Builders of low-voltage cabinets need a three-pole, lever-operated disconnector with fuses. An electrician must be able to isolate a circuit from outside the closed cabinet, then open it and see that every pole is broken. Switching is without load, at most five times an hour, indoors in free air. The switch needs no sealing, and the cabinet itself is locked.

It must fit existing cabinets:
- **Back wall:** four M8 fixings on 230 x 330 mm.
- **Front wall:** outer face 340 to 370 mm from the back wall, with an upright slot 18 x 70 mm and 9 mm holes 51 mm above and below its centre. The slot centre lies 180 mm right of the middle pole and 10 mm above the centre of the back fixings.
- **Cables:** M10 lugs, poles 85 mm apart, upper and lower bolts 359 mm apart.
- **Fuses:** PN2-400, end contacts 6 x 35 mm, 167 mm overall, 56 W each.

The maker is a small switchgear works that will build 3,000 a year. Its multi-stage press tools take parts up to about 200 mm long, and it has no brazing line.

| Need | Target |
|---|---|
| Rating | 380 V, 400 A continuous, 30 kA conditional on the fuses |
| Insulation for 660 V | clearance at least 8 mm, creepage at least 14 mm |
| Open gap in each pole | at least 30 mm |
| Reach of the switch's live parts from the back wall | at most 225 mm |
| Lever projection from the front wall, at rest on or off | at most 80 mm |
| Hand force at mid-grip | at most 150 N |
| Push at the lever's tip against either end of travel | 294 N without damage |
| Mass without fuses | at most 6.5 kg |
| Factory cost | at most €60 |

## Design

**A gap that shows, inside 225 mm**

Each pole runs straight down: top terminal, moving blade, fuse, bottom terminal. The blade hinges 102 mm from the back wall and its tip is 124 mm from the hinge. Opened 45°, it reaches 102 + 124 sin 45° + 12.7 cos 45° = 199 mm and leaves about 40 mm to the jaw.

| Choice | Taken | Weighed against it | What decides |
|---|---|---|---|
| Moving part | blade; fuse stays still | fuse swings as the break | a 167 mm fuse swung 45° from the same hinge reaches 232 mm |
| Opening | 45° | 35° or 90° | 35° leaves 26 mm; 90° reaches 226 mm |
| Lever swing | 160° | 120° | at 120° the resting grip projects about 120 mm |
| Base | ribbed pan, 2.28 mm | flat plate, 3 mm | the plate adds about 0.3 kg, making 6.7 kg |
| Hinge and upper fuse contact | one folded post | two contacts on separate insulators | three more insulators and a bolted joint per pole, against the cost aim |

**Contacts that need no brazing**

Jaws, fuse jaws and posts are folded from one copper strip, 2.28 mm thick. Four half-sheared pegs key each into its insulator, and two M5 screws from behind hold it. Slots in the base let a driver reach them.

Copper relaxes when warm, so spring-steel rings supply the contact force. Two rings of 57 N, plus leaves bent 0.25 mm inward, give about 134 N on each blade face. The leaves bear only on a 12 mm high land around the ring seats.

The blade is 25.4 x 4.76 mm with rounded edges, 117 mm². It carries 400/117 = 3.4 A/mm², rising to 4.1 at a rivet hole. The terminal tongues are 25 x 2.28 mm and run at 7 A/mm². The post floor runs at 5.8, and about 7 beside a screw hole. These are short paths, but well above the usual 3.5 for bars, so a heat run must prove them.

**What the lever has to move**

Dry contacts, with friction of 0.3, are the hard case:
- Jaws: 2 x 134 x 0.3 = 80 N per blade, 108 mm from the hinge, or 26 N m for three.
- Hinges: six faces x 350 N x 0.3 x 12.5 mm = 8 N m.

I design for 40 N m. The links act 52 mm from the hinge, so they carry 40/0.052 = 770 N together. Their lever on the shaft is 14.6 mm and the rod's is 16.9 mm, so the rod carries 770 x 14.6/16.9 = about 670 N.

**One bar for three live blades**

A tie bar moves all blades together. Its 7.9 mm steel core is earthed through two links, which pass between the poles. Each blade holds a moulded sleeve between two riveted lugs, and the sleeve separates it from the core. From lug collar to sleeve end is 20 mm of surface. An outer blade's 257 N acts up to 44 mm from a link: 32 x 257 x 44/(π x 7.94³) = 230 MPa, so the core is S355.

The 12.7 mm shaft overhangs its right bracket by 58.5 mm to the rod. Bending is 32 x 670 x 58.5/(π x 12.7³) = 195 MPa. S355 leaves a margin of about 1.8 to yield, though not in a jam.

**Letting the rod pass the lever's pivot**

The lever's inner crank has a 24 mm throw and turns the shaft about 87°. When on, it stands 8 to 9° past dead centre, so a pull from the blades cannot start it. The rod must therefore cross the pivot axis. A through-bolt would block it, so the lever turns on two short studs with the rod between them. Two sector plates, 4.4 mm apart, straddle the rod's 3.8 mm flat.

Spacers on the lever bolt meet the housing at both ends of travel. A push against a stop thus ends at the front wall and spares the linkage. Two disc springs between fork and housing hold the lever by friction: 2 x 730 N x 0.2 x 7.5 mm = 2.2 N m, about 16 N at the grip.

Two nuts on the rod, in a folded yoke, take up the 30 mm spread of front-wall positions.

**Nine insulators, one mould**

Each insulator is 44 mm high and cored from behind to 3 mm walls. The same piece serves all nine places, which spreads one mould over 27,000 a year. A 1 mm pad lies under each one in the middle row. The base's raised field leaves room behind for weld nuts.

**Making the pieces**

| Pieces | Material | Process | What it asks of the shape |
|---|---|---|---|
| Base | S355 | laser blank, press | too long for multi-stage tools; sloped ribs, round corners |
| Guard | S235 | laser blank, press | shallow dimples |
| Jaws, fuse jaws, posts | copper ETP, tinned | multi-stage press tool | one thickness, holes clear of bends |
| Blades | copper ETP, tinned | saw, drill | standard round-edged bar |
| Insulators | BMC | mould | draft, even walls |
| Sleeves, collars | PA6-GF30 V0 | injection mould | short bores that open outward |
| Grip | bakelite | injection mould | drafted socket |
| Housing, lever halves, sectors | S355 | press tools | open folds |
| Brackets | S235 | press tool | foot long enough to bend |
| Links, arms, lugs, straps, post plates | DC01 | blank, tumble; collars drawn on lugs, straps and plates | one thickness each |
| Crank; fork plate | S235; S355 | laser | flat, weldable |
| Yoke, rod | S235 | bend strip; flatten and thread bar | generous bends; soft steel |
| Shaft; tie core | S355 | turn; saw | stock bar |
| Hubs; rod pin; studs, bush, spacers | S235; C10C; 11SMnPb30 | turn | weldable; rivetable; free-cutting |
| Ring springs, domed washers | spring steel | bend; press and harden | one plane; shallow crown |
| Pads; labels | phenolic laminate; polyester film | laser; blank | flat |

Steel pieces are zinc-plated. Screws, bolts, nuts, flat and spring washers, rivets, clevis and split pins, the grip's pin, the shaft's clip, disc springs and weld nuts are bought.

**Order of assembly**

1. Screw the contacts to the insulators and spring in the rings.
2. Weld nuts behind the base, plate it, and fit pads and insulators.
3. Weld the arms and crank to the shaft with the right bracket already on it. Plate them, add the left bracket and clip, and screw the brackets down.
4. Build up the tie bar, rivet on the blades, set them between the hinge cheeks and pin the links to the arms.
5. Bolt the blades into the hinges. Set each hinge's spring washer to 2 mm and lock the second nut.
6. Rivet the sectors astride the rod, pass it through the housing, fit spacers, guard, lever and disc springs, and drive in the studs from outside. Fit the lever bolt and grip.
7. Rivet the yoke to the crank, fix the rod with its nuts, and grease the contacts.

**Verdicts and weak spots**

| Target | Verdict |
|---|---|
| 400 A, 30 kA | to be tested; tongues and post floors are the hot spots |
| Clearance | met: 15 mm, closed blade to shaft |
| Creepage | met: 20 mm on the sleeves, 30 mm on the insulators |
| Gap | met: about 40 mm |
| Live reach | met: about 200 mm |
| Lever projection | met: about 68 mm at both ends |
| Hand force | to be tested; about 670 x 24/140 = 115 N dry, at the middle of the grip beyond its collar, plus 16 N for the disc springs |
| 294 N at a stop | to be tested; 74 MPa nominal at the fork's bolt holes, before local peaks, but a housing relief corner may yield locally near 300 N, so it needs a radius, and its peak stress must be worked out before release |
| Mass | not shown with tolerances: 6.4 kg at nominal sizes, against 6.5, but 0.1 mm more on the base's sheet uses up the difference; its thickness limits must be set and a switch weighed |
| Cost | not costed; one insulator mould, one contact strip and tin plating serve it, but pieces and assembly must be priced against the €60 before release |
| Cabinet interfaces | met: 230 x 330, 85, 359 and 102 mm; 11 mm tongue holes for M10; lever 180 mm right and 10 mm up; fuse jaws at 130 mm centres for the 167 mm fuse; the rod's 50 mm of adjustment covers both front-wall limits |

A jam sets the base's thickness. In 1.52 mm sheet its rim is estimated at 0.9 of yield with dry contacts. If the blades jam at mid-stroke, it may yield from about 110 N at the grip, which is below the permitted hand force. Stress falls at least in proportion to thickness, so 2.28 mm brings the dry case to 0.6 of yield and the jam to 110 x 2.28/1.52 = 165 N, for 0.6 kg more.

The tie core is a weak spot that remains. In the same jam, 150 N at the grip puts up to 150 x 140/23.6 = 890 N in the rod and 890 x 32.4/27.2 = 1,060 N in the links. Shared by three blades, that is 353 N each and 316 MPa in the core, below its 355. But if one outer blade jams alone, the core may see up to 32 x 1,060 x 44/(π x 7.94³) = 950 MPa, and may yield from about 55 N at the grip. That case is missed. So is a jam in the jaws. With the lever 40° from on, the rod acts only about 12 mm from its pivot, so 150 N at the grip puts up to 150 x 140/12 = 1,750 N in the rod, about twice as much, and nearer on still more. Core and base may yield even if all three blades stick, and so may the shaft, at 195 x 1,750/670 = 510 MPa against its 355. Service must therefore keep the contacts greased and the hinge nuts set. Before release a thicker or stronger core must be worked out with its sleeves, lugs and links, within what the base's thickness limits leave of the 80 g below the mass target, the base checked for the one-sided pull, and both, with a stronger shaft, for the jam in the jaws. The model doesn't have this core or this shaft.

design.py (build123d, millimetres) builds the pieces and their assembly, and ends with product, the parts list, where each made piece names the folder of its shop programs. Part 1 of 2:

FILE: design.py
from math import acos, asin, atan2, cos, degrees, radians, sin, sqrt, tan

from build123d import *


UP = (Align.CENTER, Align.CENTER, Align.MIN)
DOWN = (Align.CENTER, Align.CENTER, Align.MAX)
SNUG, PLAY, LOOSE = 0.1, 0.2, 0.3  # clearance of a pin that stands still, of one that turns, and where bends, welds or cuts stray
M5_HOLE, M6_HOLE, M8_HOLE, M10_HOLE = 5.5, 6.6, 9, 11
WASHER_T, LOCK_WASHER_T, SPLIT_WASHER_T, M6_NUT, ROD_NUT = 1.6, 1.2, 1.6, 5.2, 9.1

# Base
BASE_W, BASE_H, BASE_T, BASE_R, BASE_Z = 264, 364, 2.28, 18, 192
RIM, RIM_R = 13, 3.1
FIELD, FIELD_W, FIELD_H, FIELD_CORNER = 16, 241, 340, 30
GROOVE_W, GROOVE_L, GROOVE_DEEP = 23, 280, 2.5
RIB_SLOPE, RIB_R = 35, 2.3
MOUNT_W, MOUNT_H = 230, 330
PITCH = 85
POLES = (-PITCH, 0, PITCH)
TOP_ROW, MID_ROW, LOW_ROW = BASE_Z + 131.5, 203, BASE_Z - 131.5
LABEL_W, LABEL_H, LABEL_T, LABEL_Z = 50, 53, 0.2, 111
EARTH_X, EARTH_Z, EARTH_LOCK_T = 107, 154, 2  # M8 earth bolt for a cable lug
ACCESS_W = 12  # a slot behind each insulator lets a driver reach the post screws

# Insulators
INS_W, INS_H, INS_DRAFT = 34, 44, 1
INS_NOTCH_W, INS_NOTCH_L, INS_NOTCH_DEEP = 10.5, 4.5, 1.5
INS_WALL, INS_TOP = 3, 6  # cored from behind
EAR_PITCH, EAR_R, EAR_T = 50, 10, 8
GUSSET_Y, GUSSET_T, GUSSET_H, GUSSET_TOE = 10.5, 3, 22, 25
PAD_W, PAD_H, PAD_T, PAD_R = 68, 41, 1, 8
POST_SCREWS = 16  # two M5 from inside the insulator
PEG_D, PEG_H, PEG_GRID = 4, 1.3, (16, 13)  # half-sheared pegs key each contact into its insulator
STRAP_W, STRAP_T, PLATE_W, PLATE_L = 14, 3.04, 20, 62
TAP_D, TAP_COLLAR = 5, 2  # drawn collars give the thread a full diameter

# Contacts; heights count from the insulator's top
BLADE_T, BLADE_W, BLADE_L = 4.76, 25.4, 124
LEAF_T, LEAF_R = 2.28, 2.8
NIP = 0.25  # each leaf of a switch jaw is bent so much further in than it sits on the blade
FUSE_GAP = 5.8  # for the blades, 6 x 35, of a PN2-400 fuse; the rings close an empty jaw to about 4
LAND, RELIEF = 41, 0.8  # the leaves bear only from here to the mouth, about the rings' seats, and stand off below
SHOULDER, THROAT, MOUTH, LEAF_TIP, CHEEK_TIP, FLARE = 11, 18, 53, 59, 56, 1.6
JAW_W, JAW_L, JAW_TIP_L, JAW_Y, JAW_SLIT = 35, 38, 32, 8, 3
TONGUE_W, TONGUE_HOLE, TONGUE_END = 25, 48, 12.5  # palm for an M10 cable lug
POST_W, POST_L, POST_Y, POST_NECK, POST_TIP_R = 47, 28, 20.5, 30, 3
RING_WIRE, RING_R, RING_ARC, RING_TILT = 2.5, 13, 325, 16.5
RING_FREE = 12  # degrees that a ring closes when free: it presses with 57 N
SEAT_H, SEAT_Y, SEAT_D, SEAT_HOLE = 47, 8.75, 4.2, 1.9  # seats of the rings' tips
WINDOW_H, WINDOW_W, WINDOW_L, WINDOW_R, NOTCH_L = 23.5, 5, 7, 1.2, 9  # for the rings' backs
DOME_D, DOME_T, DOME_R = 25, 0.76, 50
DOME_SQUEEZE = 0.1  # the nuts press each washer on its cheek with 350 N
HINGE_SPRING_H = 2  # the split washer under the bolt's head, 3.2 high when free, is set to this and takes up wear

# Tie bar
LUG_W, LUG_T, LUG_HEEL, LUG_RIVETS, LUG_COLLAR = 28, 1.9, 7, 15, 2.5
RIVET_D = 4
CORE_D, CORE_L = 7.938, 198  # floats between the closed end sleeves, so that it can't twist the blades
SLEEVE_D, SLEEVE_IN, SLEEVE_OUT, FLANGE_D, DRAFT = 13, 27, 17.5, 20, 0.6
COLLAR_D, COLLAR_L = 12, 12

# Shaft and links; places in the plane of motion are (out from the wall, up)
HINGE, TIE, SHAFT = Vector(102, MID_ROW + POST_Y), Vector(132, 270), Vector(68, 270)
SHAFT_D, SHAFT_LEFT = 12.7, -130
CLIP_D, CLIP_T, THRUST_T = 9, 1.1, 2
BRACKET_X, BRACKET_W, BRACKET_T, BRACKET_R, BRACKET_FOOT = 121.5, 38, 2.66, 2.2, 20
BRACKET_SCREW_X, BRACKET_SCREWS = 110, 20
ARM_L, ARM_T, ARM_HUB, ARM_TIP, PIN_D = 34, 3.42, 10.5, 7, 6
LINK_L, LINK_T, LINK_EYE, LINK_TIP = 93, 2.66, 8, 6.5
LINK_X = (-PITCH / 2 + 1.5, PITCH / 2 + 1.5)
ARM_X = [x - (LINK_T + ARM_T) / 2 - WASHER_T - PLAY for x in LINK_X]
CRANK_T, CRANK_HUB, CRANK_TIP = 4.76, 11.5, 9
PIN_L, PIN_END, PIN_HOLE = 14, 3.2, 1.6

# Rod; lengths count from the crank pin
DRIVE_X, ROD_L, ROD_ANGLE = 180, 340, 96  # rod run right out; its nuts take up 20 to 50 for a front wall at 370 to 340
YOKE_W, YOKE_T, YOKE_R, YOKE_L, YOKE_TIP, YOKE_TIP_R = 19.05, 3, 3, 206, 9.5, 8
FORK_GAP, FORK_L, STEM_FROM, STEM_TO, STEM_GAP, WINDOW_FROM, YOKE_WINDOW = 12.5, 54, 64, 121, 0.04, 139, 32
STEM_RIVET_AT, STEM_RIVET_D, YOKE_RIVET_D = 84, 3, 5
BUSH_D, YOKE_JOURNAL, ROD_JOURNAL, ROD_HOLE = 9.525, 8, 7.938, 8.1
ROD_D, ROD_PITCH = 9.525, 25.4 / 16
ROD_THREAD, ROD_FLAT, ROD_TIP, ROD_TRIM = 72, 55, 7.5, 1
ROD_FROM = YOKE_L - YOKE_T / 2 - ROD_NUT - 0.6

# Lever; sizes count from its pivot
PANEL, PANEL_HOLES, SLOT_L, SLOT_W = 18, 102, 68, 10.2  # on a panel with a slot 18 x 70 and two holes 9
HOUSING_L, HOUSING_W, HOUSING_T, HOUSING_R, CHEEK_L, LOBE_R = 124, 25.4, 2.66, 2.2, 69, 13
GUARD_R, GUARD_T, GUARD_BEND = 36.5, 3.04, 3
PIP_R, PIP_DEEP, PIP_PITCH, PIP_ANGLES = 3.5, 0.6, 10, (-45, 0, 45)
LEVER_W, LEVER_T, LEVER_R, LEVER_FORK, LEVER_BRIDGE, LEVER_END, LEVER_END_W = 25, 3.04, 3.04, 27.3, 43, 150, 23.5  # end inside the grip
FORK_PLATE_T = 2.28
BULGE_AT, BULGE_L, BULGE_W, BULGE_H = 63.5, 16, 5, 4.5
SPOT_AT, SPOT_PITCH, SPOT_D, SPOT_DEEP = 80, 13, 5, 0.15  # dents that the spot welds leave
TANG_PAD_AT, TANG_PAD_D = 91, 6  # half-sheared pads fill the draft of the grip's socket
SWING, THROW, THROW_ANGLE = 160, 24, 80  # at ON the rod pin stands 8 to 10 degrees past dead centre
BOLT_AT = THROW  # so that one sector plate serves on both sides
SECTOR_GAP, SECTOR_T, SECTOR_R, SECTOR_BOSS, SECTOR_SINK = 4.4, 2.28, 7.5, 11, 1  # two plates riveted astride the rod
HUB_D, HUB_PILOT, HUB_BORE = 12.7, 10, 7
STUD_IN, STUD_IN_L, STUD_LEAD = 7.05, 7, 0.5  # two short pivots, driven into welded hubs, let the rod pass dead centre
DISC_T, DISC_H = 0.8, 1.35  # disc springs DIN 2093 B 20, drawn free, are squeezed between fork and cheeks and hold the lever where it is left
HUB_L = (HOUSING_W - SECTOR_GAP - LOOSE) / 2 - HOUSING_T - SECTOR_T
SPACER_L = (LEVER_FORK - SECTOR_GAP) / 2 - SECTOR_T
GRIP_FROM, GRIP_COLLAR, GRIP_STEP, GRIP_END, GRIP_PIN = 85, 100, 155, 180, 140
GRIP_W, GRIP_END_W, GRIP_T, GRIP_NECK_T, GRIP_WALL, GRIP_DRAFT = 31, 42, 18, 13.5, 3, 3
GRIP_PIN_D, GRIP_PIN_L = 4, 16
HOUSING_TILT = 32.5
FIT_SWING, FIT_SLOPE = 105, -8  # the drive's swing into the cabinet and the rod's slope there


def polar(r, angle):
    return Vector(r * cos(radians(angle)), r * sin(radians(angle)))


def heading(v):
    return degrees(atan2(v.Y, v.X))


def knee(a, ra, b, rb):
    """The pin at ra from a and rb from b, on the left of the line from a to b."""
    d = (b - a).length
    return a + polar(ra, heading(b - a) + degrees(acos((ra**2 + d**2 - rb**2) / (2 * ra * d))))


ARM_PIN = knee(SHAFT, ARM_L, TIE, LINK_L)
ARM_ANGLE = heading(ARM_PIN - SHAFT)
CRANK_PIN = SHAFT - polar(ARM_L, ARM_ANGLE)
CRANK_X = DRIVE_X + (FORK_GAP - CRANK_T - LOOSE) / 2
SHAFT_RIGHT = CRANK_X + CRANK_T / 2 - 0.5
CLIP_X = BRACKET_X + BRACKET_T / 2 + LOOSE
ROD_PIN = CRANK_PIN + polar(ROD_L, ROD_ANGLE)
LEVER_ANGLE = HOUSING_TILT - SWING / 2
PIVOT = ROD_PIN - polar(THROW, LEVER_ANGLE - THROW_ANGLE)
CHEEK_EDGE = BOLT_AT * cos(radians(SWING / 2)) - HUB_D / 2  # the spacers land on it at both ends of the stroke
DOME_DROP = sqrt(DOME_R**2 - (DOME_D / 2) ** 2)
DOME_H = sqrt((DOME_R + DOME_T) ** 2 - (M6_HOLE / 2) ** 2) - DOME_DROP
TANG_PAD_H = (LEVER_END - TANG_PAD_AT - TANG_PAD_D / 2) * tan(radians(DRAFT))
INSULATORS = [(x, z) for z in (TOP_ROW, MID_ROW, LOW_ROW) for x in POLES]
EAR_HOLES = [(x + s * EAR_PITCH / 2, z) for x, z in INSULATORS for s in (-1, 1)]
BRACKET_HOLES = [(s * BRACKET_SCREW_X, SHAFT.Y + k * BRACKET_SCREWS / 2) for s in (-1, 1) for k in (-1, 1)]

# Centre lines of the folded pieces
BRACKET_LINE = [(-BRACKET_FOOT, BRACKET_T / 2), (0, BRACKET_T / 2), (0, SHAFT.X - FIELD + BRACKET_W / 2)]
LEVER_LINE = [(LEVER_END, LEVER_T / 2), (LEVER_BRIDGE, LEVER_T / 2), (LEVER_BRIDGE, (LEVER_FORK + LEVER_T) / 2), (-LEVER_W / 2, (LEVER_FORK + LEVER_T) / 2)]
CHEEK_LINE = [((HOUSING_W - HOUSING_T) / 2, HOUSING_T / 2 - PANEL), ((HOUSING_W - HOUSING_T) / 2, LOBE_R)]
YOKE_LINE = [((gap + YOKE_T) / 2, at) for gap, at in (
    (YOKE_WINDOW, YOKE_L), (YOKE_WINDOW, WINDOW_FROM), (STEM_GAP, STEM_TO), (STEM_GAP, STEM_FROM), (FORK_GAP, FORK_L), (FORK_GAP, -YOKE_TIP))]


def leaf_line(width, gap, flared=True):
    x, nip = (width - LEAF_T) / 2, (gap + LEAF_T) / 2
    jaw = [(nip + RELIEF, THROAT), (nip, LAND), (nip, MOUTH), (nip + FLARE, LEAF_TIP)]
    return [(x, LEAF_T / 2), (x, SHOULDER), *(jaw if flared else [(nip, THROAT), (nip, CHEEK_TIP)])]


def seat_d(gap):
    """A wider jaw has deeper seats, so that all take the same ring."""
    return SEAT_D + gap - BLADE_T


def both_sides(half):
    return [(-x, y) for x, y in reversed(half)] + half


def folded(line, t, r):
    """Section of a strip of thickness t, bent with inside radius r."""
    with BuildSketch(mode=Mode.PRIVATE) as section:
        with BuildLine() as path:
            FilletPolyline(*line, radius=r + t / 2)
        sweep(path.wire().perpendicular_line(t, 0), path.wire())
    return section.sketch


def eyes(length, r0, r1):
    """Outline round two eyes on the x axis."""
    angle = 90 - degrees(asin((r0 - r1) / length))
    far = Vector(length, 0)
    with BuildSketch(mode=Mode.PRIVATE) as outline:
        with BuildLine():
            near_end = CenterArc((0, 0), r0, angle, 360 - 2 * angle)
            far_end = CenterArc(far, r1, -angle, 2 * angle)
            Line(near_end @ 1, far_end @ 0)
            Line(far_end @ 1, near_end @ 0)
        make_face()
    return outline.sketch


def pan(inset):
    """All that lies behind the base's front face (inset 0) or its back face (inset BASE_T)."""
    shift, run = inset * tan(radians(RIB_SLOPE / 2)), (FIELD - RIM) / tan(radians(RIB_SLOPE))
    convex, concave = RIB_R + BASE_T - inset, RIB_R + inset
    with BuildPart(mode=Mode.PRIVATE) as p:
        with BuildSketch():
            RectangleRounded(BASE_W - 2 * inset, BASE_H - 2 * inset, BASE_R - inset)
        extrude(amount=RIM - inset)
        fillet(p.edges().group_by(Axis.Z)[-1], RIM_R + BASE_T - inset)
        with BuildSketch(Plane.XY.offset(RIM - inset)) as field:
            Rectangle(FIELD_W, FIELD_H)
            chamfer(field.vertices(), FIELD_CORNER)
            fillet(field.vertices(), 6)
            offset(amount=run - shift)
        extrude(amount=FIELD - RIM, taper=90 - RIB_SLOPE)
        with BuildSketch(Plane.XY.offset(FIELD - inset).reverse()):
            with GridLocations(PITCH, 0, 3, 1):
                SlotOverall(GROOVE_L + 2 * shift, GROOVE_W + 2 * shift, rotation=90)
        extrude(amount=GROOVE_DEEP, taper=90 - RIB_SLOPE, mode=Mode.SUBTRACT)
        _, (border,), floors, (top,) = p.faces().filter_by(Plane.XY).group_by(Axis.Z)
        fillet(border.inner_wires()[0].edges() + floors.edges(), concave)
        fillet(p.faces().sort_by(Axis.Z)[-1].edges(), convex)
    return p.part


def make_base():
    with BuildPart() as p:
        add(pan(0))
        add(pan(BASE_T), mode=Mode.SUBTRACT)
        with GridLocations(MOUNT_W, MOUNT_H, 2, 2):
            Hole(M8_HOLE / 2)
        with Locations((EARTH_X, EARTH_Z - BASE_Z)):
            Hole(M8_HOLE / 2)
        with Locations(*[(x, z - BASE_Z) for x, z in EAR_HOLES + BRACKET_HOLES]):
            Hole(M6_HOLE / 2)
        with BuildSketch():
            with Locations(*[(x, z - BASE_Z) for x, z in INSULATORS]):
                SlotCenterToCenter(POST_SCREWS, ACCESS_W, rotation=90)
        extrude(amount=FIELD, mode=Mode.SUBTRACT)
    return p.part


def make_label():
    with BuildPart() as p:
        with BuildSketch():
            RectangleRounded(LABEL_W, LABEL_H, 2)
        extrude(amount=LABEL_T)
    return p.part


def make_insulator():
    foot = INS_W + 2 * INS_H * tan(radians(INS_DRAFT))
    with BuildPart() as p:
        with BuildSketch():
            with PolarLocations(0, 2):
                add(eyes(EAR_PITCH / 2, 24, EAR_R))
            Rectangle(2 * EAR_PITCH, foot, mode=Mode.INTERSECT)
        extrude(amount=EAR_T, taper=INS_DRAFT)
        with BuildSketch():
            RectangleRounded(foot, foot, 3)
        extrude(amount=INS_H, taper=INS_DRAFT)
        for y in (-GUSSET_Y, GUSSET_Y):
            with BuildSketch(Pos(0, y, EAR_T)):
                Rectangle(2 * GUSSET_TOE, GUSSET_T)
            with BuildSketch(Pos(0, y, EAR_T + GUSSET_H)):
                Rectangle(INS_W, GUSSET_T - 1)
            loft()
        with BuildSketch():
            RectangleRounded(foot - 2 * INS_WALL, foot - 2 * INS_WALL, 3)
        extrude(amount=INS_H - INS_TOP, taper=INS_DRAFT, mode=Mode.SUBTRACT)
        with BuildSketch(Plane.XY.offset(INS_H).reverse()):  # dimpled corners of the top
            with GridLocations(INS_W - 12, INS_W - 8, 2, 2), GridLocations(3.5, 3.5, 3, 2):
                Rectangle(2.5, 2.5)
        extrude(amount=0.6, taper=45, mode=Mode.SUBTRACT)
        with BuildSketch(Plane.XY.offset(INS_H).reverse()):  # a notch between them at each end
            with GridLocations(0, INS_W, 1, 2):
                Rectangle(INS_NOTCH_W, 2 * INS_NOTCH_L)
        extrude(amount=INS_NOTCH_DEEP, taper=10, mode=Mode.SUBTRACT)
        with GridLocations(*PEG_GRID, 2, 2):
            add(drafted(PEG_D + PLAY, INS_H - PEG_H - LOOSE, INS_H, -INS_DRAFT), mode=Mode.SUBTRACT)
        with GridLocations(EAR_PITCH, 0, 2, 1):
            add(drafted(M6_HOLE, EAR_T, 0, -INS_DRAFT), mode=Mode.SUBTRACT)
        with GridLocations(0, POST_SCREWS, 1, 2):
            add(drafted(M5_HOLE, INS_H, 0, -INS_DRAFT), mode=Mode.SUBTRACT)
    return p.part


def make_pad():
    with BuildPart() as p:
        with BuildSketch():
            RectangleRounded(PAD_W, PAD_H, PAD_R)
            SlotCenterToCenter(POST_SCREWS, ACCESS_W, rotation=90, mode=Mode.SUBTRACT)
        extrude(amount=PAD_T)
        with GridLocations(EAR_PITCH, 0, 2, 1):
            Hole(M6_HOLE / 2)
    return p.part


def ring_seats(gap, *ys):
    """Places on the outer faces of both leaves."""
    return [Pos(s * (gap / 2 + LEAF_T), y, SEAT_H) * Rot(0, s * 90, 0) for s in (-1, 1) for y in ys]


def footed(contact):
    """A contact with the screw holes and pegs of its floor."""
    with BuildPart() as p:
        add(contact)
        with GridLocations(0, POST_SCREWS, 1, 2):
            Hole(M5_HOLE / 2, LEAF_T)
        with GridLocations(*PEG_GRID, 2, 2):
            Cylinder(PEG_D / 2, PEG_H, align=DOWN)
            with Locations((0, 0, LEAF_T)):
                Hole(PEG_D / 2, PEG_H)
    return p.part


def make_jaw(gap=BLADE_T):
    with BuildPart() as p:
        with BuildSketch(Plane.XZ.offset(-JAW_Y)):
            add(folded(both_sides(leaf_line(JAW_W, gap)), LEAF_T, LEAF_R))
        extrude(amount=JAW_L / 2, both=True)
        with BuildSketch(Plane.YZ.shift_origin((0, JAW_Y, 0))):  # each leaf tapers to two fingers
            Polygon(*both_sides([(JAW_L / 2, 0), (JAW_L / 2, WINDOW_H), (JAW_TIP_L / 2, SEAT_H), (JAW_TIP_L / 2, LEAF_TIP + 1)]), align=None)
            with Locations((0, WINDOW_H)):
                RectangleRounded(WINDOW_L, WINDOW_W, WINDOW_R, mode=Mode.SUBTRACT)
                Rectangle(JAW_SLIT, LEAF_TIP, align=(Align.CENTER, Align.MIN), mode=Mode.SUBTRACT)
        extrude(amount=JAW_W, both=True, mode=Mode.INTERSECT)
        with BuildSketch():
            Rectangle(TONGUE_W, TONGUE_HOLE + TONGUE_END, align=(Align.CENTER, Align.MIN))
            SlotCenterToCenter(POST_SCREWS, STRAP_W, rotation=90)
        extrude(amount=LEAF_T)
        with Locations((0, TONGUE_HOLE)):
            Hole(M10_HOLE / 2)
        with Locations(*ring_seats(gap, JAW_Y - SEAT_Y, JAW_Y + SEAT_Y)):
            CounterSinkHole(SEAT_HOLE / 2, seat_d(gap) / 2, LEAF_T, 90)
    return footed(p.part)


def make_fuse_jaw():
    return make_jaw(FUSE_GAP)


def make_middle_post():
    with BuildPart() as p:
        for y, line in ((POST_Y, leaf_line(POST_W, BLADE_T, False)), (-POST_Y, leaf_line(POST_W, FUSE_GAP))):  # hinge cheeks, fuse jaw
            with BuildSketch(Plane.XZ.offset(-y)):
                add(folded(both_sides(line), LEAF_T, LEAF_R))
            extrude(amount=POST_L / 2, both=True)
        fillet([e for e in p.edges() if e.center().Z > MOUTH + 1 and abs(e.length - LEAF_T) < 0.01], POST_TIP_R)
        Box(POST_NECK, 2 * POST_Y, LEAF_T, align=UP)
        with BuildSketch(Plane.YZ):
            with Locations((POST_Y, HINGE.X - FIELD - PAD_T - INS_H)):
                Circle((PIN_D + PLAY) / 2)
            with Locations((-POST_Y - POST_L / 2, WINDOW_H)):
                RectangleRounded(2 * NOTCH_L, WINDOW_W, WINDOW_R)
        extrude(amount=POST_W, both=True, mode=Mode.SUBTRACT)
        with Locations(*ring_seats(FUSE_GAP, -POST_Y)):
            CounterSinkHole(SEAT_HOLE / 2, seat_d(FUSE_GAP) / 2, LEAF_T, 90)
    return footed(p.part)


def nut_plate(outline):
    with BuildPart() as p:
        extrude(outline, amount=STRAP_T)
        with GridLocations(0, POST_SCREWS, 1, 2):
            Cylinder((TAP_D + STRAP_T) / 2, STRAP_T + TAP_COLLAR, align=UP)
            Hole(TAP_D / 2)
    return p.part


def make_jaw_strap():
    return nut_plate(SlotCenterToCenter(POST_SCREWS, STRAP_W, rotation=90))


def make_post_plate():
    return nut_plate(RectangleRounded(PLATE_W, PLATE_L, 3))


def make_ring_spring():
    with BuildPart() as p:
        with BuildSketch(Plane.XZ.rotated((0, 0, 180 - RING_ARC / 2))):
            with Locations((RING_R, 0)):
                Circle(RING_WIRE / 2)
        revolve(axis=Axis.Z, revolution_arc=RING_ARC)
    return p.part


def make_blade():
    with BuildPart() as p:
        with BuildSketch(Plane.XZ.offset(BLADE_W / 2)):
            RectangleRounded(BLADE_W, BLADE_T, 2)  # the round edge leads into the jaw
        extrude(amount=-BLADE_L - BLADE_W / 2)
        Hole((PIN_D + PLAY) / 2)
        with Locations((0, TIE.Y - HINGE.Y)), GridLocations(0, LUG_RIVETS, 1, 2):
            Hole((RIVET_D + SNUG) / 2)
    return p.part


def make_domed_washer():
    with BuildPart() as p:
        with BuildSketch(Plane.XZ):
            with Locations((0, -DOME_DROP)):
                Circle(DOME_R + DOME_T)
                Circle(DOME_R, mode=Mode.SUBTRACT)
            with Locations((M6_HOLE / 2, 0)):
                Rectangle((DOME_D - M6_HOLE) / 2, DOME_D, align=(Align.MIN, Align.CENTER), mode=Mode.INTERSECT)
        revolve(axis=Axis.Z)
    return p.part


def make_lug():
    reach = TIE.X - HINGE.X
    with BuildPart() as p:
        with BuildSketch() as outline:
            Rectangle(reach + LUG_HEEL, LUG_W, align=(Align.MAX, Align.CENTER))
            fillet(outline.vertices().group_by(Axis.X)[0], 5)
            Circle(LUG_W / 2)
        extrude(amount=LUG_T)
        Cylinder((SLEEVE_D + PLAY + LUG_T) / 2, LUG_T + LUG_COLLAR, align=UP)
        Hole((SLEEVE_D + PLAY) / 2)
        with Locations((-reach, 0)), GridLocations(0, LUG_RIVETS, 1, 2):
            Hole((RIVET_D + SNUG) / 2)
    return p.part


def make_tie_core():
    with BuildPart() as p:
        Cylinder(CORE_D / 2, CORE_L)
    return p.part


def drafted(d, start, end, draft):
    """A round body along z that narrows from d at its start."""
    with BuildPart(mode=Mode.PRIVATE) as p:
        with BuildSketch(Plane((0, 0, start), z_dir=(0, 0, end - start))):
            Circle(d / 2)
        extrude(amount=abs(end - start), taper=draft)
    return p.part


def core_bore(waist, *mouths):
    """A slip fit on the tie bar's core, opening toward each mouth."""
    return [drafted(CORE_D + PLAY, waist, mouth, -DRAFT) for mouth in mouths]


def sleeve(length, bore):
    with BuildPart() as p:
        Cylinder(FLANGE_D / 2, BLADE_T)
        add([drafted(SLEEVE_D, BLADE_T / 2, length, DRAFT), drafted(SLEEVE_D, -BLADE_T / 2, -SLEEVE_IN, DRAFT)])
        add(bore, mode=Mode.SUBTRACT)
    return p.part


def make_middle_sleeve():
    return sleeve(SLEEVE_IN, core_bore(0, -SLEEVE_IN, SLEEVE_IN))


def make_end_sleeve():
    return sleeve(SLEEVE_OUT, core_bore(CORE_L / 2 + LOOSE - PITCH, -SLEEVE_IN))  # closed over the core's end


def make_collar():
    with BuildPart() as p:
        add(drafted(COLLAR_D, 0, COLLAR_L, DRAFT))
        add(core_bore(COLLAR_L, 0), mode=Mode.SUBTRACT)
    return p.part


def tube(d, bore, length):
    with BuildPart() as p:
        Cylinder(d / 2, length, align=UP)
        Hole(bore / 2)
    return p.part


def two_eyed(length, t, r0, d0, r1, d1):
    with BuildPart() as p:
        extrude(eyes(length, r0, r1), amount=t / 2, both=True)
        Hole(d0 / 2)
        with Locations((length, 0)):
            Hole(d1 / 2)
    return p.part


def make_link():
    return two_eyed(LINK_L, LINK_T, LINK_EYE, CORE_D + PLAY, LINK_TIP, PIN_D + PLAY)


def make_arm():
    return two_eyed(ARM_L, ARM_T, ARM_HUB, SHAFT_D + PLAY, ARM_TIP, PIN_D + PLAY)


def make_crank():
    return two_eyed(ARM_L, CRANK_T, CRANK_HUB, SHAFT_D + PLAY, CRANK_TIP, YOKE_JOURNAL + LOOSE)


def make_shaft():
    with BuildPart() as p:
        with Locations((0, 0, SHAFT_LEFT)):
            Cylinder(SHAFT_D / 2, SHAFT_RIGHT - SHAFT_LEFT, align=UP)
        chamfer(p.edges().filter_by(GeomType.CIRCLE), 0.5)
        with BuildSketch(Plane.XY.reverse().offset(CLIP_X)):  # groove for a DIN 6799 clip, at the end that carries no load
            Circle(SHAFT_D)
            Circle(CLIP_D / 2, mode=Mode.SUBTRACT)
        extrude(amount=CLIP_T + 0.05, mode=Mode.SUBTRACT)
    return p.part


def make_bracket():
    with BuildPart() as p:
        with BuildSketch(Plane.XZ):
            add(folded(BRACKET_LINE, BRACKET_T, BRACKET_R))
        extrude(amount=BRACKET_W / 2, both=True)
        with BuildSketch(Plane.YZ):
            SlotCenterPoint((0, 0), (0, SHAFT.X - FIELD), BRACKET_W)
            with Locations((0, SHAFT.X - FIELD)):
                Circle((SHAFT_D + LOOSE) / 2, mode=Mode.SUBTRACT)
        extrude(amount=BRACKET_FOOT, both=True, mode=Mode.INTERSECT)
        with Locations((BRACKET_SCREW_X - BRACKET_X, 0)), GridLocations(0, BRACKET_SCREWS, 1, 2):
            Hole(M6_HOLE / 2)
    return p.part


def make_yoke():
    with BuildPart() as p:
        extrude(folded(both_sides(YOKE_LINE), YOKE_T, YOKE_R), amount=YOKE_W / 2, both=True)
        fillet(p.edges().filter_by(Axis.X).group_by(Axis.Y)[0], YOKE_TIP_R)
        with BuildSketch(Plane.YZ):
            Circle((YOKE_RIVET_D + SNUG) / 2)
            with Locations((STEM_RIVET_AT, 0)):
                Circle((STEM_RIVET_D + SNUG) / 2)
        extrude(amount=FORK_GAP, both=True, mode=Mode.SUBTRACT)
        with Locations(Plane.XZ.offset(-YOKE_L)):
            Hole(M10_HOLE / 2, YOKE_T)
    return p.part


def make_yoke_bush():
    with BuildPart() as p:
        Cylinder(YOKE_JOURNAL / 2, FORK_GAP, align=DOWN)
        Cylinder(BUSH_D / 2, FORK_GAP - CRANK_T - LOOSE, align=DOWN)
        Hole((YOKE_RIVET_D + SNUG) / 2)
    return p.part


def make_rod():
    flat = ROD_L + ROD_TIP + ROD_TRIM - ROD_FLAT
    with BuildPart() as p:
        with Locations((0, 0, ROD_FROM)):
            Cylinder(ROD_D / 2, flat - 1.2 * ROD_D - ROD_FROM, align=UP)
        shank_end = p.faces().sort_by(Axis.Z)[-1]
        with BuildSketch(Plane.XY.offset(flat)) as hammered:
            Rectangle(0.4 * ROD_D, 1.96 * ROD_D)
        extrude(amount=ROD_FLAT)
        loft([shank_end, hammered.sketch.face()])
        with BuildSketch(Plane.YZ):  # the flat is trimmed round its eye, to pass the guard and the ends of the slot
            SlotCenterPoint((0, ROD_FROM), (0, ROD_L), 2 * ROD_TIP)
            with Locations((0, ROD_L)):
                Circle(ROD_HOLE / 2, mode=Mode.SUBTRACT)
        extrude(amount=ROD_D, both=True, mode=Mode.INTERSECT)
    return p.part


def make_rod_pin():
    r, half = (PIN_D + PLAY) / 2, SECTOR_GAP / 2 + SECTOR_T
    with BuildPart() as p:
        with Locations((0, 0, half)):  # both ends are riveted flush
            Cone(r, r + SECTOR_SINK, SECTOR_SINK, align=DOWN)
        mirror(about=Plane.XY)
        Cylinder(r, 2 * half)
        Cylinder(ROD_JOURNAL / 2, SECTOR_GAP)
    return p.part


def make_spacer():
    return tube(HUB_D, PIN_D + PLAY, SPACER_L)


def make_middle_spacer():
    return tube(HUB_D, PIN_D + PLAY, SECTOR_GAP)


def sector_outline():
    with BuildSketch(mode=Mode.PRIVATE) as outline:
        Polygon((0, 0), polar(THROW, -THROW_ANGLE / 2), polar(THROW, THROW_ANGLE / 2), align=None)
        offset(amount=SECTOR_R)
        for s in (-1, 1):
            add(eyes(THROW, SECTOR_BOSS, SECTOR_R), rotation=s * THROW_ANGLE / 2)
        Circle((HUB_PILOT + SNUG) / 2, mode=Mode.SUBTRACT)
    return outline.sketch


def make_sector():
    with BuildPart() as p:
        extrude(sector_outline(), amount=SECTOR_T)
        with Locations(*[polar(THROW, s * THROW_ANGLE / 2) + (0, 0, SECTOR_T) for s in (-1, 1)]):
            CounterSinkHole((PIN_D + PLAY) / 2, (PIN_D + PLAY) / 2 + SECTOR_SINK, SECTOR_T, 90)
    return p.part


def make_sector_hub():
    with BuildPart() as p:
        Cylinder(HUB_D / 2, HUB_L, align=UP)
        Cylinder(HUB_PILOT / 2, SECTOR_T - SNUG, align=DOWN)
        Hole(HUB_BORE / 2)
    return p.part


def make_pivot_stud():
    with BuildPart() as p:
        Cylinder(STUD_IN / 2, STUD_IN_L, align=DOWN)  # knurled
        chamfer(p.edges().sort_by(Axis.Z)[0], STUD_LEAD)
        Cylinder(BUSH_D / 2, SPACER_L - HUB_L + LEVER_T + 1, align=UP)
    return p.part


def make_housing():
    with BuildPart() as p:
        with BuildSketch(Plane.XZ):
            add(folded(both_sides(CHEEK_LINE), HOUSING_T, HOUSING_R))
        extrude(amount=CHEEK_L / 2, both=True)
        with BuildSketch(Plane.YZ):
            with Locations((0, CHEEK_EDGE)):
                Rectangle(CHEEK_L, PANEL, align=(Align.CENTER, Align.MAX))
            Circle(LOBE_R)
            Circle((BUSH_D + LOOSE) / 2, mode=Mode.SUBTRACT)
        extrude(amount=HOUSING_W, both=True, mode=Mode.INTERSECT)
        with BuildSketch(Plane.XY.offset(-PANEL)):  # the feet, with reliefs beside the cheeks
            Rectangle(HOUSING_W, HOUSING_L)
            Rectangle(HOUSING_W, CHEEK_L + 2 * HOUSING_T, mode=Mode.SUBTRACT)
            Rectangle(HOUSING_W - 2 * (HOUSING_T + HOUSING_R), HOUSING_L)
        extrude(amount=HOUSING_T)
        with BuildSketch(Plane.XY.offset(-PANEL)):
            SlotOverall(SLOT_L, SLOT_W, rotation=90)
        extrude(amount=HOUSING_T, mode=Mode.SUBTRACT)
        with GridLocations(0, PANEL_HOLES, 1, 2):
            Hole(M8_HOLE / 2)
    return p.part


def arch(inset, width, length):
    """All that lies under the guard's outer face (inset 0) or its inner face (inset GUARD_T)."""
    r, foot = GUARD_R + GUARD_T / 2 - inset, HOUSING_T + GUARD_T - PANEL - inset
    with BuildPart(mode=Mode.PRIVATE) as p:
        with BuildSketch(Plane.YZ) as section:
            Polygon(*both_sides([(length / 2, -2 * PANEL), (length / 2, foot), (r, foot), (r, 0)]), align=None)
            fillet(section.vertices().group_by(Axis.Y)[1].sort_by(Axis.X)[1:3], GUARD_BEND + inset)
            add(split(Circle(r, mode=Mode.PRIVATE), Plane.ZX, mode=Mode.PRIVATE))
        extrude(amount=width / 2, both=True)
        with Locations(*[Rot(a, 0, 0) * Pos(s * PIP_PITCH / 2, 0, r + PIP_R - PIP_DEEP) * Rot(0, 90, 0) for a in PIP_ANGLES for s in (-1, 1)]):
            Sphere(PIP_R, mode=Mode.SUBTRACT)
    return p.part


def make_guard():
    with BuildPart() as p:
        add(arch(0, HOUSING_W, HOUSING_L))
        add(arch(GUARD_T, HOUSING_W, HOUSING_L), mode=Mode.SUBTRACT)
        with GridLocations(0, PANEL_HOLES, 1, 2):
            Hole(M8_HOLE / 2)
    return p.part


def make_lever_half():
    with BuildPart() as p:
        with BuildSketch(Plane.XZ):
            add(folded(LEVER_LINE, LEVER_T, LEVER_R))
        extrude(amount=LEVER_W / 2, both=True)
        with BuildSketch():
            Polygon(*both_sides([(LEVER_W / 2, 0), (LEVER_W / 2, GRIP_FROM), (LEVER_END_W / 2, LEVER_END)]), align=None, rotation=-90)
            Circle(LEVER_W / 2)
        extrude(amount=LEVER_FORK, mode=Mode.INTERSECT)
        for z, mode in ((LEVER_T, Mode.ADD), (0, Mode.SUBTRACT)):
            with BuildSketch(Pos(BULGE_AT, 0, z)):
                RectangleRounded(BULGE_L + 2 * BULGE_H, BULGE_W + 2 * BULGE_H, BULGE_H + 2)
            extrude(amount=BULGE_H, taper=45, mode=mode)
            with Locations((TANG_PAD_AT, 0, z)):
                Cylinder(TANG_PAD_D / 2, TANG_PAD_H, align=UP, mode=mode)
        with Locations((SPOT_AT, 0, LEVER_T)), GridLocations(0, SPOT_PITCH, 1, 2):
            Hole(SPOT_D / 2, SPOT_DEEP)
        for x, d in ((0, BUSH_D + SNUG), (BOLT_AT, PIN_D + PLAY), (GRIP_PIN, GRIP_PIN_D)):
            with Locations((x, 0)):
                Hole(d / 2)
    return p.part


def make_fork_plate():
    with BuildPart() as p:
        with BuildSketch():
            RectangleRounded(LEVER_FORK - 2 * LEVER_R, LEVER_W, 1.5)
        extrude(amount=FORK_PLATE_T)
    return p.part


def grip_socket():
    with BuildPart(mode=Mode.PRIVATE) as p:
        with BuildSketch(Plane.YZ.offset(GRIP_FROM)):
            Rectangle(LEVER_W + SNUG, 2 * LEVER_T + 2 * (LEVER_END - GRIP_FROM) * tan(radians(DRAFT)))
        with BuildSketch(Plane.YZ.offset(LEVER_END + 1)):
            Rectangle(LEVER_END_W + SNUG, 2 * LEVER_T)
        loft()
    return p.part


def make_grip():
    with BuildPart() as p:
        with BuildSketch() as outline:
            Polygon(*both_sides([(GRIP_W / 2, GRIP_COLLAR), (GRIP_END_W / 2, GRIP_END)]), align=None, rotation=-90)
            fillet(outline.vertices().group_by(Axis.X)[-1], 15)
        extrude(amount=GRIP_T / 2, taper=GRIP_DRAFT)
        fillet(p.edges().group_by(Axis.Z)[-1], 1.5)
        with BuildSketch():  # bead along the parting line
            offset(outline.sketch, amount=0.6)
        extrude(amount=1, taper=20)
        for start, floor in ((GRIP_COLLAR + 7, LEVER_T + GRIP_WALL), (GRIP_STEP, GRIP_WALL / 2)):  # recess in two depths
            with BuildSketch(Plane.XY.offset(floor)):
                offset(outline.sketch, amount=-GRIP_WALL - (GRIP_T / 2 - floor) / 5)
                split(bisect_by=Plane.YZ.offset(start))
            extrude(amount=GRIP_T / 2, taper=-GRIP_DRAFT, mode=Mode.SUBTRACT)
        with BuildSketch(Pos(GRIP_PIN - 7, 0)):
            SlotOverall(25, 10)
        extrude(amount=GRIP_T / 2 - 1, taper=GRIP_DRAFT)
        with BuildSketch(Plane.YZ.offset(GRIP_FROM)) as neck:
            Trapezoid(GRIP_W, GRIP_NECK_T / 2, 90 - GRIP_DRAFT, align=(Align.CENTER, Align.MIN))
            fillet(neck.vertices().group_by(Axis.Y)[-1], 2)
        extrude(amount=GRIP_COLLAR - GRIP_FROM)
        with BuildSketch(Pos(GRIP_COLLAR + 1, 0)):
            RectangleRounded(4, GRIP_W + 6, 1.5)
        extrude(amount=GRIP_T / 2 + 1.5, taper=GRIP_DRAFT)
        mirror(about=Plane.XY)
        add(grip_socket(), mode=Mode.SUBTRACT)
        with Locations((GRIP_PIN, 0)):
            Hole((GRIP_PIN_D + SNUG) / 2)
    return p.part


# Bought parts
def make_slotted_screw(d, length, head, k):
    with BuildPart() as p:
        Cylinder(head / 2, k, align=UP)
        fillet(p.edges().sort_by(Axis.Z)[-1], 0.7 * k)
        with Locations((0, 0, k)):
            Box(d / 4, head, k, mode=Mode.SUBTRACT)
        Cylinder(d / 2, length, align=DOWN)
        chamfer(p.edges().sort_by(Axis.Z)[0], d / 8)
    return p.part


def make_post_screw():
    with BuildPart() as p:
        Cylinder(9.5 / 2, 3.7, align=UP)
        fillet(p.edges().sort_by(Axis.Z)[-1], 1.9)
        Cylinder(5 / 2, 16, align=DOWN)
    return p.part


def make_nut(d, flats, height, shank=0, flange=0):
    """A hexagon nut or, with a shank, a bolt."""
    with BuildPart() as p:
        Cylinder(0.58 * flats, height, align=UP)
        chamfer(p.edges().filter_by(GeomType.CIRCLE), 0.085 * flats)
        with BuildSketch():
            RegularPolygon(flats / 2, 6, major_radius=False)
        extrude(amount=height, mode=Mode.INTERSECT)
        if flange:
            Cylinder(flange / 2, 0.15 * d, align=UP)
        if shank:
            Cylinder(d / 2, shank, align=DOWN)
        else:
            Hole(d / 2)
    return p.part


def make_weld_nut(d, side, height):
    with BuildPart() as p:
        Box(side, side, height, align=UP)
        Hole(d / 2)
    return p.part


def make_split_washer(height):
    """DIN 127 B for M6, pressed to this height."""
    with BuildPart() as p:
        with BuildSketch(Plane.XZ):
            with Locations((4.6, SPLIT_WASHER_T / 2)):
                Rectangle(2.6, SPLIT_WASHER_T)
        rise = height - SPLIT_WASHER_T
        sweep(path=Edge.make_helix(rise / 0.97, rise, 4.6), is_frenet=True)
    return p.part


def make_disc_spring():
    with BuildPart() as p:
        with BuildSketch(Plane.XZ):
            Polygon((20 / 2, 0), (20 / 2, DISC_T), (10.2 / 2, DISC_H), (10.2 / 2, DISC_H - DISC_T), align=None)
        revolve(axis=Axis.Z)
    return p.part


def make_rivet(d, grip):
    with BuildPart() as p:
        Cylinder(0.875 * d, 0.6 * d, align=UP)
        fillet(p.edges().sort_by(Axis.Z)[-1], 0.58 * d)
        mirror(about=Plane.XY.offset(-grip / 2))
        Cylinder(d / 2, grip, align=DOWN)
    return p.part


def make_clip():
    with BuildPart() as p:
        Cylinder(18.5 / 2, CLIP_T, align=UP)
        Hole(CLIP_D / 2)
        Box(CLIP_D + 1, 0.83 * CLIP_D, CLIP_T, align=(Align.MIN, Align.CENTER, Align.MIN), mode=Mode.SUBTRACT)
    return p.part


def make_clevis_pin():
    with BuildPart() as p:
        Cylinder(10 / 2, 2, align=UP)
        chamfer(p.edges().sort_by(Axis.Z)[-1], 1)
        Cylinder(PIN_D / 2, PIN_L, align=DOWN)
        with Locations(Pos(0, 0, PIN_END - PIN_L) * Rot(90, 0, 0)):
            Hole(PIN_HOLE / 2)
    return p.part


def make_split_pin():
    with BuildPart() as p:
        Cylinder(0.7, PIN_D + 2)
        with Locations(Pos(0, 0, PIN_D / 2 + 1.9) * Rot(90, 0, 0)):
            Torus(1.1, 0.5)
        with Locations(*[Pos(0, 0, -PIN_D / 2 - 0.6) * Rot(0, a, 0) for a in (-60, 60)]):
            Box(0.7, 1.2, 5, align=DOWN)
    return p.part


def make_grip_pin():
    with BuildPart() as p:
        Cylinder(GRIP_PIN_D / 2, GRIP_PIN_L)
        chamfer(p.edges().filter_by(GeomType.CIRCLE), 0.4)
    return p.part


def on_wall(x, z, out, turn=0):
    """A piece's z points out from the wall, its y up."""
    return Pos(x, -out, z) * Rot(90, 0, 0) * Rot(0, 0, turn)


def in_plane(x, at, angle=0):
    """A piece's x points out from the wall, turned up by angle; its z points left."""
    return Plane((x, -at.X, at.Y), (0, -1, 0), (-1, 0, 0)).location * Rot(0, 0, angle)


def point(x, at):
    return [x, -at.X, at.Y]


def copies(name, last, first=1, step=1):
    return [f"{name}-{n}" for n in range(first, last + 1, step)]


def put(names, way, travel=60):
    return {"put": [names] if isinstance(names, str) else names, "from": way, "travel": travel}

if __name__ == "__main__":
    insulator, pad, label, jaw, post = make_insulator(), make_pad(), make_label(), make_jaw(), make_middle_post()
    strap, plate, ring, blade, dome = make_jaw_strap(), make_post_plate(), make_ring_spring(), make_blade(), make_domed_washer()
    lug, end_sleeve, collar, link, arm, bracket = make_lug(), make_end_sleeve(), make_collar(), make_link(), make_arm(), make_bracket()
    fuse_jaw, sector, hub, stud, spacer, lever_half = make_fuse_jaw(), make_sector(), make_sector_hub(), make_pivot_stud(), make_spacer(), make_lever_half()
    ear_screw, bracket_screw, panel_screw = make_slotted_screw(6, 20, 10, 4.2), make_slotted_screw(6, 12, 10, 4.2), make_slotted_screw(8, 20, 13, 5.6)
    washer, lock_washer, post_screw = tube(12, 6.4, WASHER_T), tube(11, 5.3, LOCK_WASHER_T), make_post_screw()
    nut, base_nut, panel_nut, rod_nut = make_nut(6, 10, M6_NUT), make_weld_nut(6, 10, 4.7), make_nut(8, 13, 8, flange=17.9), make_nut(ROD_D, 17.4, ROD_NUT)
    hinge_bolt, hinge_spring, disc_spring = make_nut(6, 10, 4, shank=30), make_split_washer(HINGE_SPRING_H), make_disc_spring()
    clevis_pin, split_pin = make_clevis_pin(), make_split_pin()
    lug_grip, yoke_grip, stem_grip, sector_pack = BLADE_T + 2 * LUG_T, FORK_GAP + 2 * YOKE_T, STEM_GAP + 2 * YOKE_T, SECTOR_GAP + 2 * SECTOR_T
    lug_rivet = make_rivet(RIVET_D, lug_grip)

    flip = Rot(180, 0, 0)
    sides = (Rot(0, 0, 0), flip)
    feet = [on_wall(x, z, out, turn) for z, out, turn in ((TOP_ROW, FIELD, 0), (MID_ROW, FIELD + PAD_T, 0), (LOW_ROW, FIELD, 180)) for x in POLES]
    earth = on_wall(EARTH_X, EARTH_Z, FIELD)
    ears = [foot * Pos(s * EAR_PITCH / 2, 0, EAR_T) for foot in feet for s in (-1, 1)]
    hollows = [foot * Pos(0, s * POST_SCREWS / 2, INS_H - INS_TOP) * flip for foot in feet for s in (-1, 1)]
    jaws = [foot * Pos(0, 0, INS_H) for foot in feet[:3] + feet[6:]]
    posts = [foot * Pos(0, 0, INS_H) for foot in feet[3:6]]
    seats = [at * Pos(0, JAW_Y + s * SEAT_Y, SEAT_H) * Rot(-s * RING_TILT, 0, 0) for s in (-1, 1) for at in jaws]
    seats += [at * Pos(0, -POST_Y, SEAT_H) * Rot(-RING_TILT, 0, 0) for at in posts]
    tips_in_seat = Pos(0, 0, RING_R * cos(radians(RING_ARC / 2)) + RING_WIRE / 2 * sin(radians(RING_ARC / 2))) * Plane.ZX.location
    hinges = [in_plane(x, HINGE) * side for x, side in zip(POLES, (*sides, flip))]
    cheek = BLADE_T / 2 + LEAF_T - DOME_SQUEEZE
    crown = cheek + DOME_H
    pins = [in_plane(x + LINK_T / 2 + PLAY, ARM_PIN) * flip for x in LINK_X]
    rod = in_plane(DRIVE_X, CRANK_PIN, ROD_ANGLE)
    along_rod = rod * Rot(0, 90, 0)
    housing = in_plane(DRIVE_X, PIVOT, HOUSING_TILT) * Rot(0, 90, 0)
    panel_holes = [housing * Pos(0, s * PANEL_HOLES / 2, -PANEL) for s in (1, -1)]
    lever = in_plane(DRIVE_X, PIVOT, LEVER_ANGLE)
    fork_face = Pos(BOLT_AT, 0, LEVER_FORK / 2 + LEVER_T)

    assembly = Compound(children=[
        on_wall(0, BASE_Z, 0) * make_base(),  # Base-1
        earth * Pos(0, 0, -BASE_T) * flip * make_weld_nut(8, 14, 6.4),  # Earth nut-1
        earth * tube(16, 8.4, WASHER_T),  # Earth washer-1
        earth * Pos(0, 0, WASHER_T) * tube(14.8, 8.1, EARTH_LOCK_T),  # Earth lock washer-1
        earth * Pos(0, 0, WASHER_T + EARTH_LOCK_T) * make_nut(8, 13, 5.3, shank=16),  # Earth bolt-1
        *[on_wall(s * PITCH / 2, LABEL_Z, FIELD) * label for s in (-1, 1)],  # Label
        *[on_wall(x, MID_ROW, FIELD) * pad for x in POLES],  # Pad
        *[at * insulator for at in feet],  # Insulator
        *[at * washer for at in ears],  # Ear washer
        *[at * Pos(0, 0, WASHER_T) * ear_screw for at in ears],  # Ear screw
        *[on_wall(x, z, FIELD - BASE_T) * flip * base_nut for x, z in EAR_HOLES + BRACKET_HOLES],  # Base nut
        *[at * jaw for at in jaws[:3]],  # Jaw
        *[at * fuse_jaw for at in jaws[3:]],  # Fuse jaw
        *[at * Pos(0, 0, LEAF_T) * strap for at in jaws],  # Jaw strap
        *[at * post for at in posts],  # Middle post
        *[at * Pos(0, 0, LEAF_T) * plate for at in posts],  # Post plate
        *[at * lock_washer for at in hollows],  # Lock washer
        *[at * Pos(0, 0, LOCK_WASHER_T) * post_screw for at in hollows],  # Post screw
        *[at * tips_in_seat * ring for at in seats],  # Ring spring
        *[in_plane(x, HINGE) * blade for x in POLES],  # Blade
        *[at * side * Pos(0, 0, cheek) * dome for side in sides for at in hinges],  # Domed washer
        *[at * flip * Pos(0, 0, crown) * washer for at in hinges],  # Hinge washer
        *[at * Pos(0, 0, crown) * hinge_spring for at in hinges],  # Hinge spring washer
        *[at * Pos(0, 0, crown + HINGE_SPRING_H) * hinge_bolt for at in hinges],  # Hinge bolt
        *[at * flip * Pos(0, 0, crown + WASHER_T + k * M6_NUT) * nut for k in (0, 1) for at in hinges],  # Hinge nut
        *[in_plane(x, TIE) * side * Pos(0, 0, BLADE_T / 2) * lug for x in POLES for side in sides],  # Lug
        *[in_plane(x - lug_grip / 2, Vector(HINGE.X, TIE.Y + s * LUG_RIVETS / 2)) * lug_rivet for x in POLES for s in (-1, 1)],  # Lug rivet
        in_plane(0, TIE) * make_tie_core(),  # Tie core-1
        in_plane(0, TIE) * make_middle_sleeve(),  # Middle sleeve-1
        *[in_plane(0, TIE) * side * Pos(0, 0, PITCH) * end_sleeve for side in sides],  # End sleeve
        *[in_plane(0, TIE) * side * Pos(0, 0, z) * collar for side in sides for z in (SLEEVE_IN, PITCH - SLEEVE_IN - COLLAR_L)],  # Collar
        *[in_plane(x, TIE, heading(ARM_PIN - TIE)) * link for x in LINK_X],  # Link
        *[on_wall(0, SHAFT.Y, FIELD, turn) * Pos(BRACKET_X, 0) * bracket for turn in (180, 0)],  # Bracket
        *[on_wall(x, z, FIELD + BRACKET_T) * bracket_screw for x, z in BRACKET_HOLES],  # Bracket screw
        in_plane(0, SHAFT) * flip * make_shaft(),  # Shaft-1
        in_plane(-CLIP_X, SHAFT, 180) * make_clip(),  # Clip-1
        in_plane(CLIP_X, SHAFT) * flip * tube(20, 13, THRUST_T),  # Thrust washer-1
        *[in_plane(x, SHAFT, ARM_ANGLE) * arm for x in ARM_X],  # Arm
        *[at * clevis_pin for at in pins],  # Clevis pin
        *[in_plane(x, ARM_PIN) * side * Pos(0, 0, ARM_T / 2) * washer for side in sides for x in ARM_X],  # Pin washer
        *[at * Pos(0, 0, PIN_END - PIN_L) * Rot(90, 0, 0) * split_pin for at in pins],  # Split pin
        in_plane(CRANK_X, SHAFT, ARM_ANGLE + 180) * make_crank(),  # Crank-1
        along_rod * Rot(90, 0, 0) * make_yoke(),  # Yoke-1
        rod * Pos(0, 0, FORK_GAP / 2) * make_yoke_bush(),  # Yoke bush-1
        rod * Pos(0, 0, yoke_grip / 2) * make_rivet(YOKE_RIVET_D, yoke_grip),  # Yoke rivet-1
        rod * Pos(STEM_RIVET_AT, 0, stem_grip / 2) * make_rivet(STEM_RIVET_D, stem_grip),  # Stem rivet-1
        along_rod * make_rod(),  # Rod-1
        *[along_rod * Pos(0, 0, YOKE_L) * side * Pos(0, 0, YOKE_T / 2) * rod_nut for side in sides],  # Rod nut
        housing * make_housing(),  # Housing-1
        housing * make_guard(),  # Guard-1
        *[at * Pos(0, 0, HOUSING_T + GUARD_T) * panel_screw for at in panel_holes],  # Panel screw
        *[at * flip * panel_nut for at in panel_holes],  # Panel nut
        *[lever * side * lever_half for side in sides],  # Lever half
        lever * Pos(LEVER_BRIDGE - LEVER_T / 2, 0) * Rot(0, -90, 0) * make_fork_plate(),  # Fork plate-1
        *[lever * side * Pos(0, 0, LEVER_FORK / 2) * flip * disc_spring for side in sides],  # Disc spring
        *[lever * Rot(0, 0, -THROW_ANGLE / 2) * side * Pos(0, 0, SECTOR_GAP / 2) * sector for side in sides],  # Sector
        *[lever * side * Pos(0, 0, sector_pack / 2) * hub for side in sides],  # Sector hub
        *[lever * side * Pos(0, 0, sector_pack / 2 + HUB_L) * stud for side in sides],  # Pivot stud
        *[lever * side * Pos(BOLT_AT, 0, sector_pack / 2) * spacer for side in sides],  # Spacer
        lever * Pos(BOLT_AT, 0, -SECTOR_GAP / 2) * make_middle_spacer(),  # Middle spacer-1
        lever * Pos(polar(THROW, -THROW_ANGLE)) * make_rod_pin(),  # Rod pin-1
        lever * flip * fork_face * make_nut(6, 10, 4, shank=45),  # Lever bolt-1
        lever * fork_face * tube(11.8, 6.1, SPLIT_WASHER_T),  # Lever lock washer-1
        lever * fork_face * Pos(0, 0, SPLIT_WASHER_T) * nut,  # Lever nut-1
        lever * make_grip(),  # Grip-1
        lever * Pos(GRIP_PIN, 0) * make_grip_pin(),  # Grip pin-1
    ])

    # The linkage as it stands in the cabinet, with the lever up
    fitted = CRANK_PIN + polar(ROD_L, FIT_SLOPE) - polar(THROW, SWING / 2 - THROW_ANGLE)
    fit_radius = (fitted - PIVOT).length / 2 / sin(radians(FIT_SWING / 2))
    fit_centre = knee(fitted, fit_radius, PIVOT, fit_radius)

    right, left, front, back, above, below = [1, 0, 0], [-1, 0, 0], [0, -1, 0], [0, 1, 0], [0, 0, 1], [0, 0, -1]
    up_rod, down_rod, off_panel, off_lever = (point(0, polar(1, a)) for a in (ROD_ANGLE, ROD_ANGLE + 180, HOUSING_TILT, LEVER_ANGLE))
    zinc, tin, pale = "zinc steel", "tin", "#d6d1cb plastic"
    made = {
        ("steel DC01", zinc): ["Jaw strap", "Post plate", "Lug", "Link", "Arm"],
        ("mild steel S235", zinc): ["Bracket", "Crank", "Yoke", "Rod", "Guard", "Sector hub"],
        ("structural steel S355", zinc): ["Base", "Tie core", "Shaft", "Housing", "Lever half", "Fork plate", "Sector"],  # the sheet in the cold-forming grade, S355MC
        ("cold-heading steel C10C", zinc): ["Rod pin"],
        ("free-cutting steel 11SMnPb30", zinc): ["Yoke bush", "Spacer", "Middle spacer", "Pivot stud"],
        ("spring steel", zinc): ["Ring spring", "Domed washer"],
        ("copper ETP", tin): ["Jaw", "Fuse jaw", "Middle post", "Blade"],  # the contact faces are greased
        ("BMC", "#bfb7ae plastic"): ["Insulator"],
        ("phenolic laminate", "#b97f5e plastic"): ["Pad"],
        ("polyester film", "#d3d0d2 plastic"): ["Label"],
        ("PA6-GF30 V0", pale): ["Middle sleeve", "End sleeve"],
        ("PA6-GF30 V0", "black plastic"): ["Collar"],
        ("bakelite", "black plastic"): ["Grip"],
    }
    pieces = {name: {"folder": name.lower().replace(" ", "_"), "material": material, "finish": finish} for (material, finish), names in made.items() for name in names}
    pieces["Domed washer"]["flexible"] = True
    pieces["Rod pin"]["set"] = True

    def thread(male, d, start, end):
        return [{"male": male, "d": d, "pitch": {6: 1, 8: 1.25, ROD_D: ROD_PITCH}[d], "from": [0, 0, start], "to": [0, 0, end]}]

    def fastener(name, *threaded):
        return {"bought": name, "material": "steel", "finish": zinc, "threads": thread(*threaded)}

    def slotted(d, length, lock=", with locking patch DIN 267-28"):
        return fastener(f"slotted round head screw M{d}x{length}{lock}", True, d, 0, -length)

    pieces["Rod"]["threads"] = thread(True, ROD_D, ROD_FROM, ROD_FROM + ROD_THREAD)
    all_jaws = copies("Jaw", 3) + copies("Fuse jaw", 3)

    product = {
        "name": "Three-pole 400 A fuse disconnector with front lever",
        "yearly": 3000,
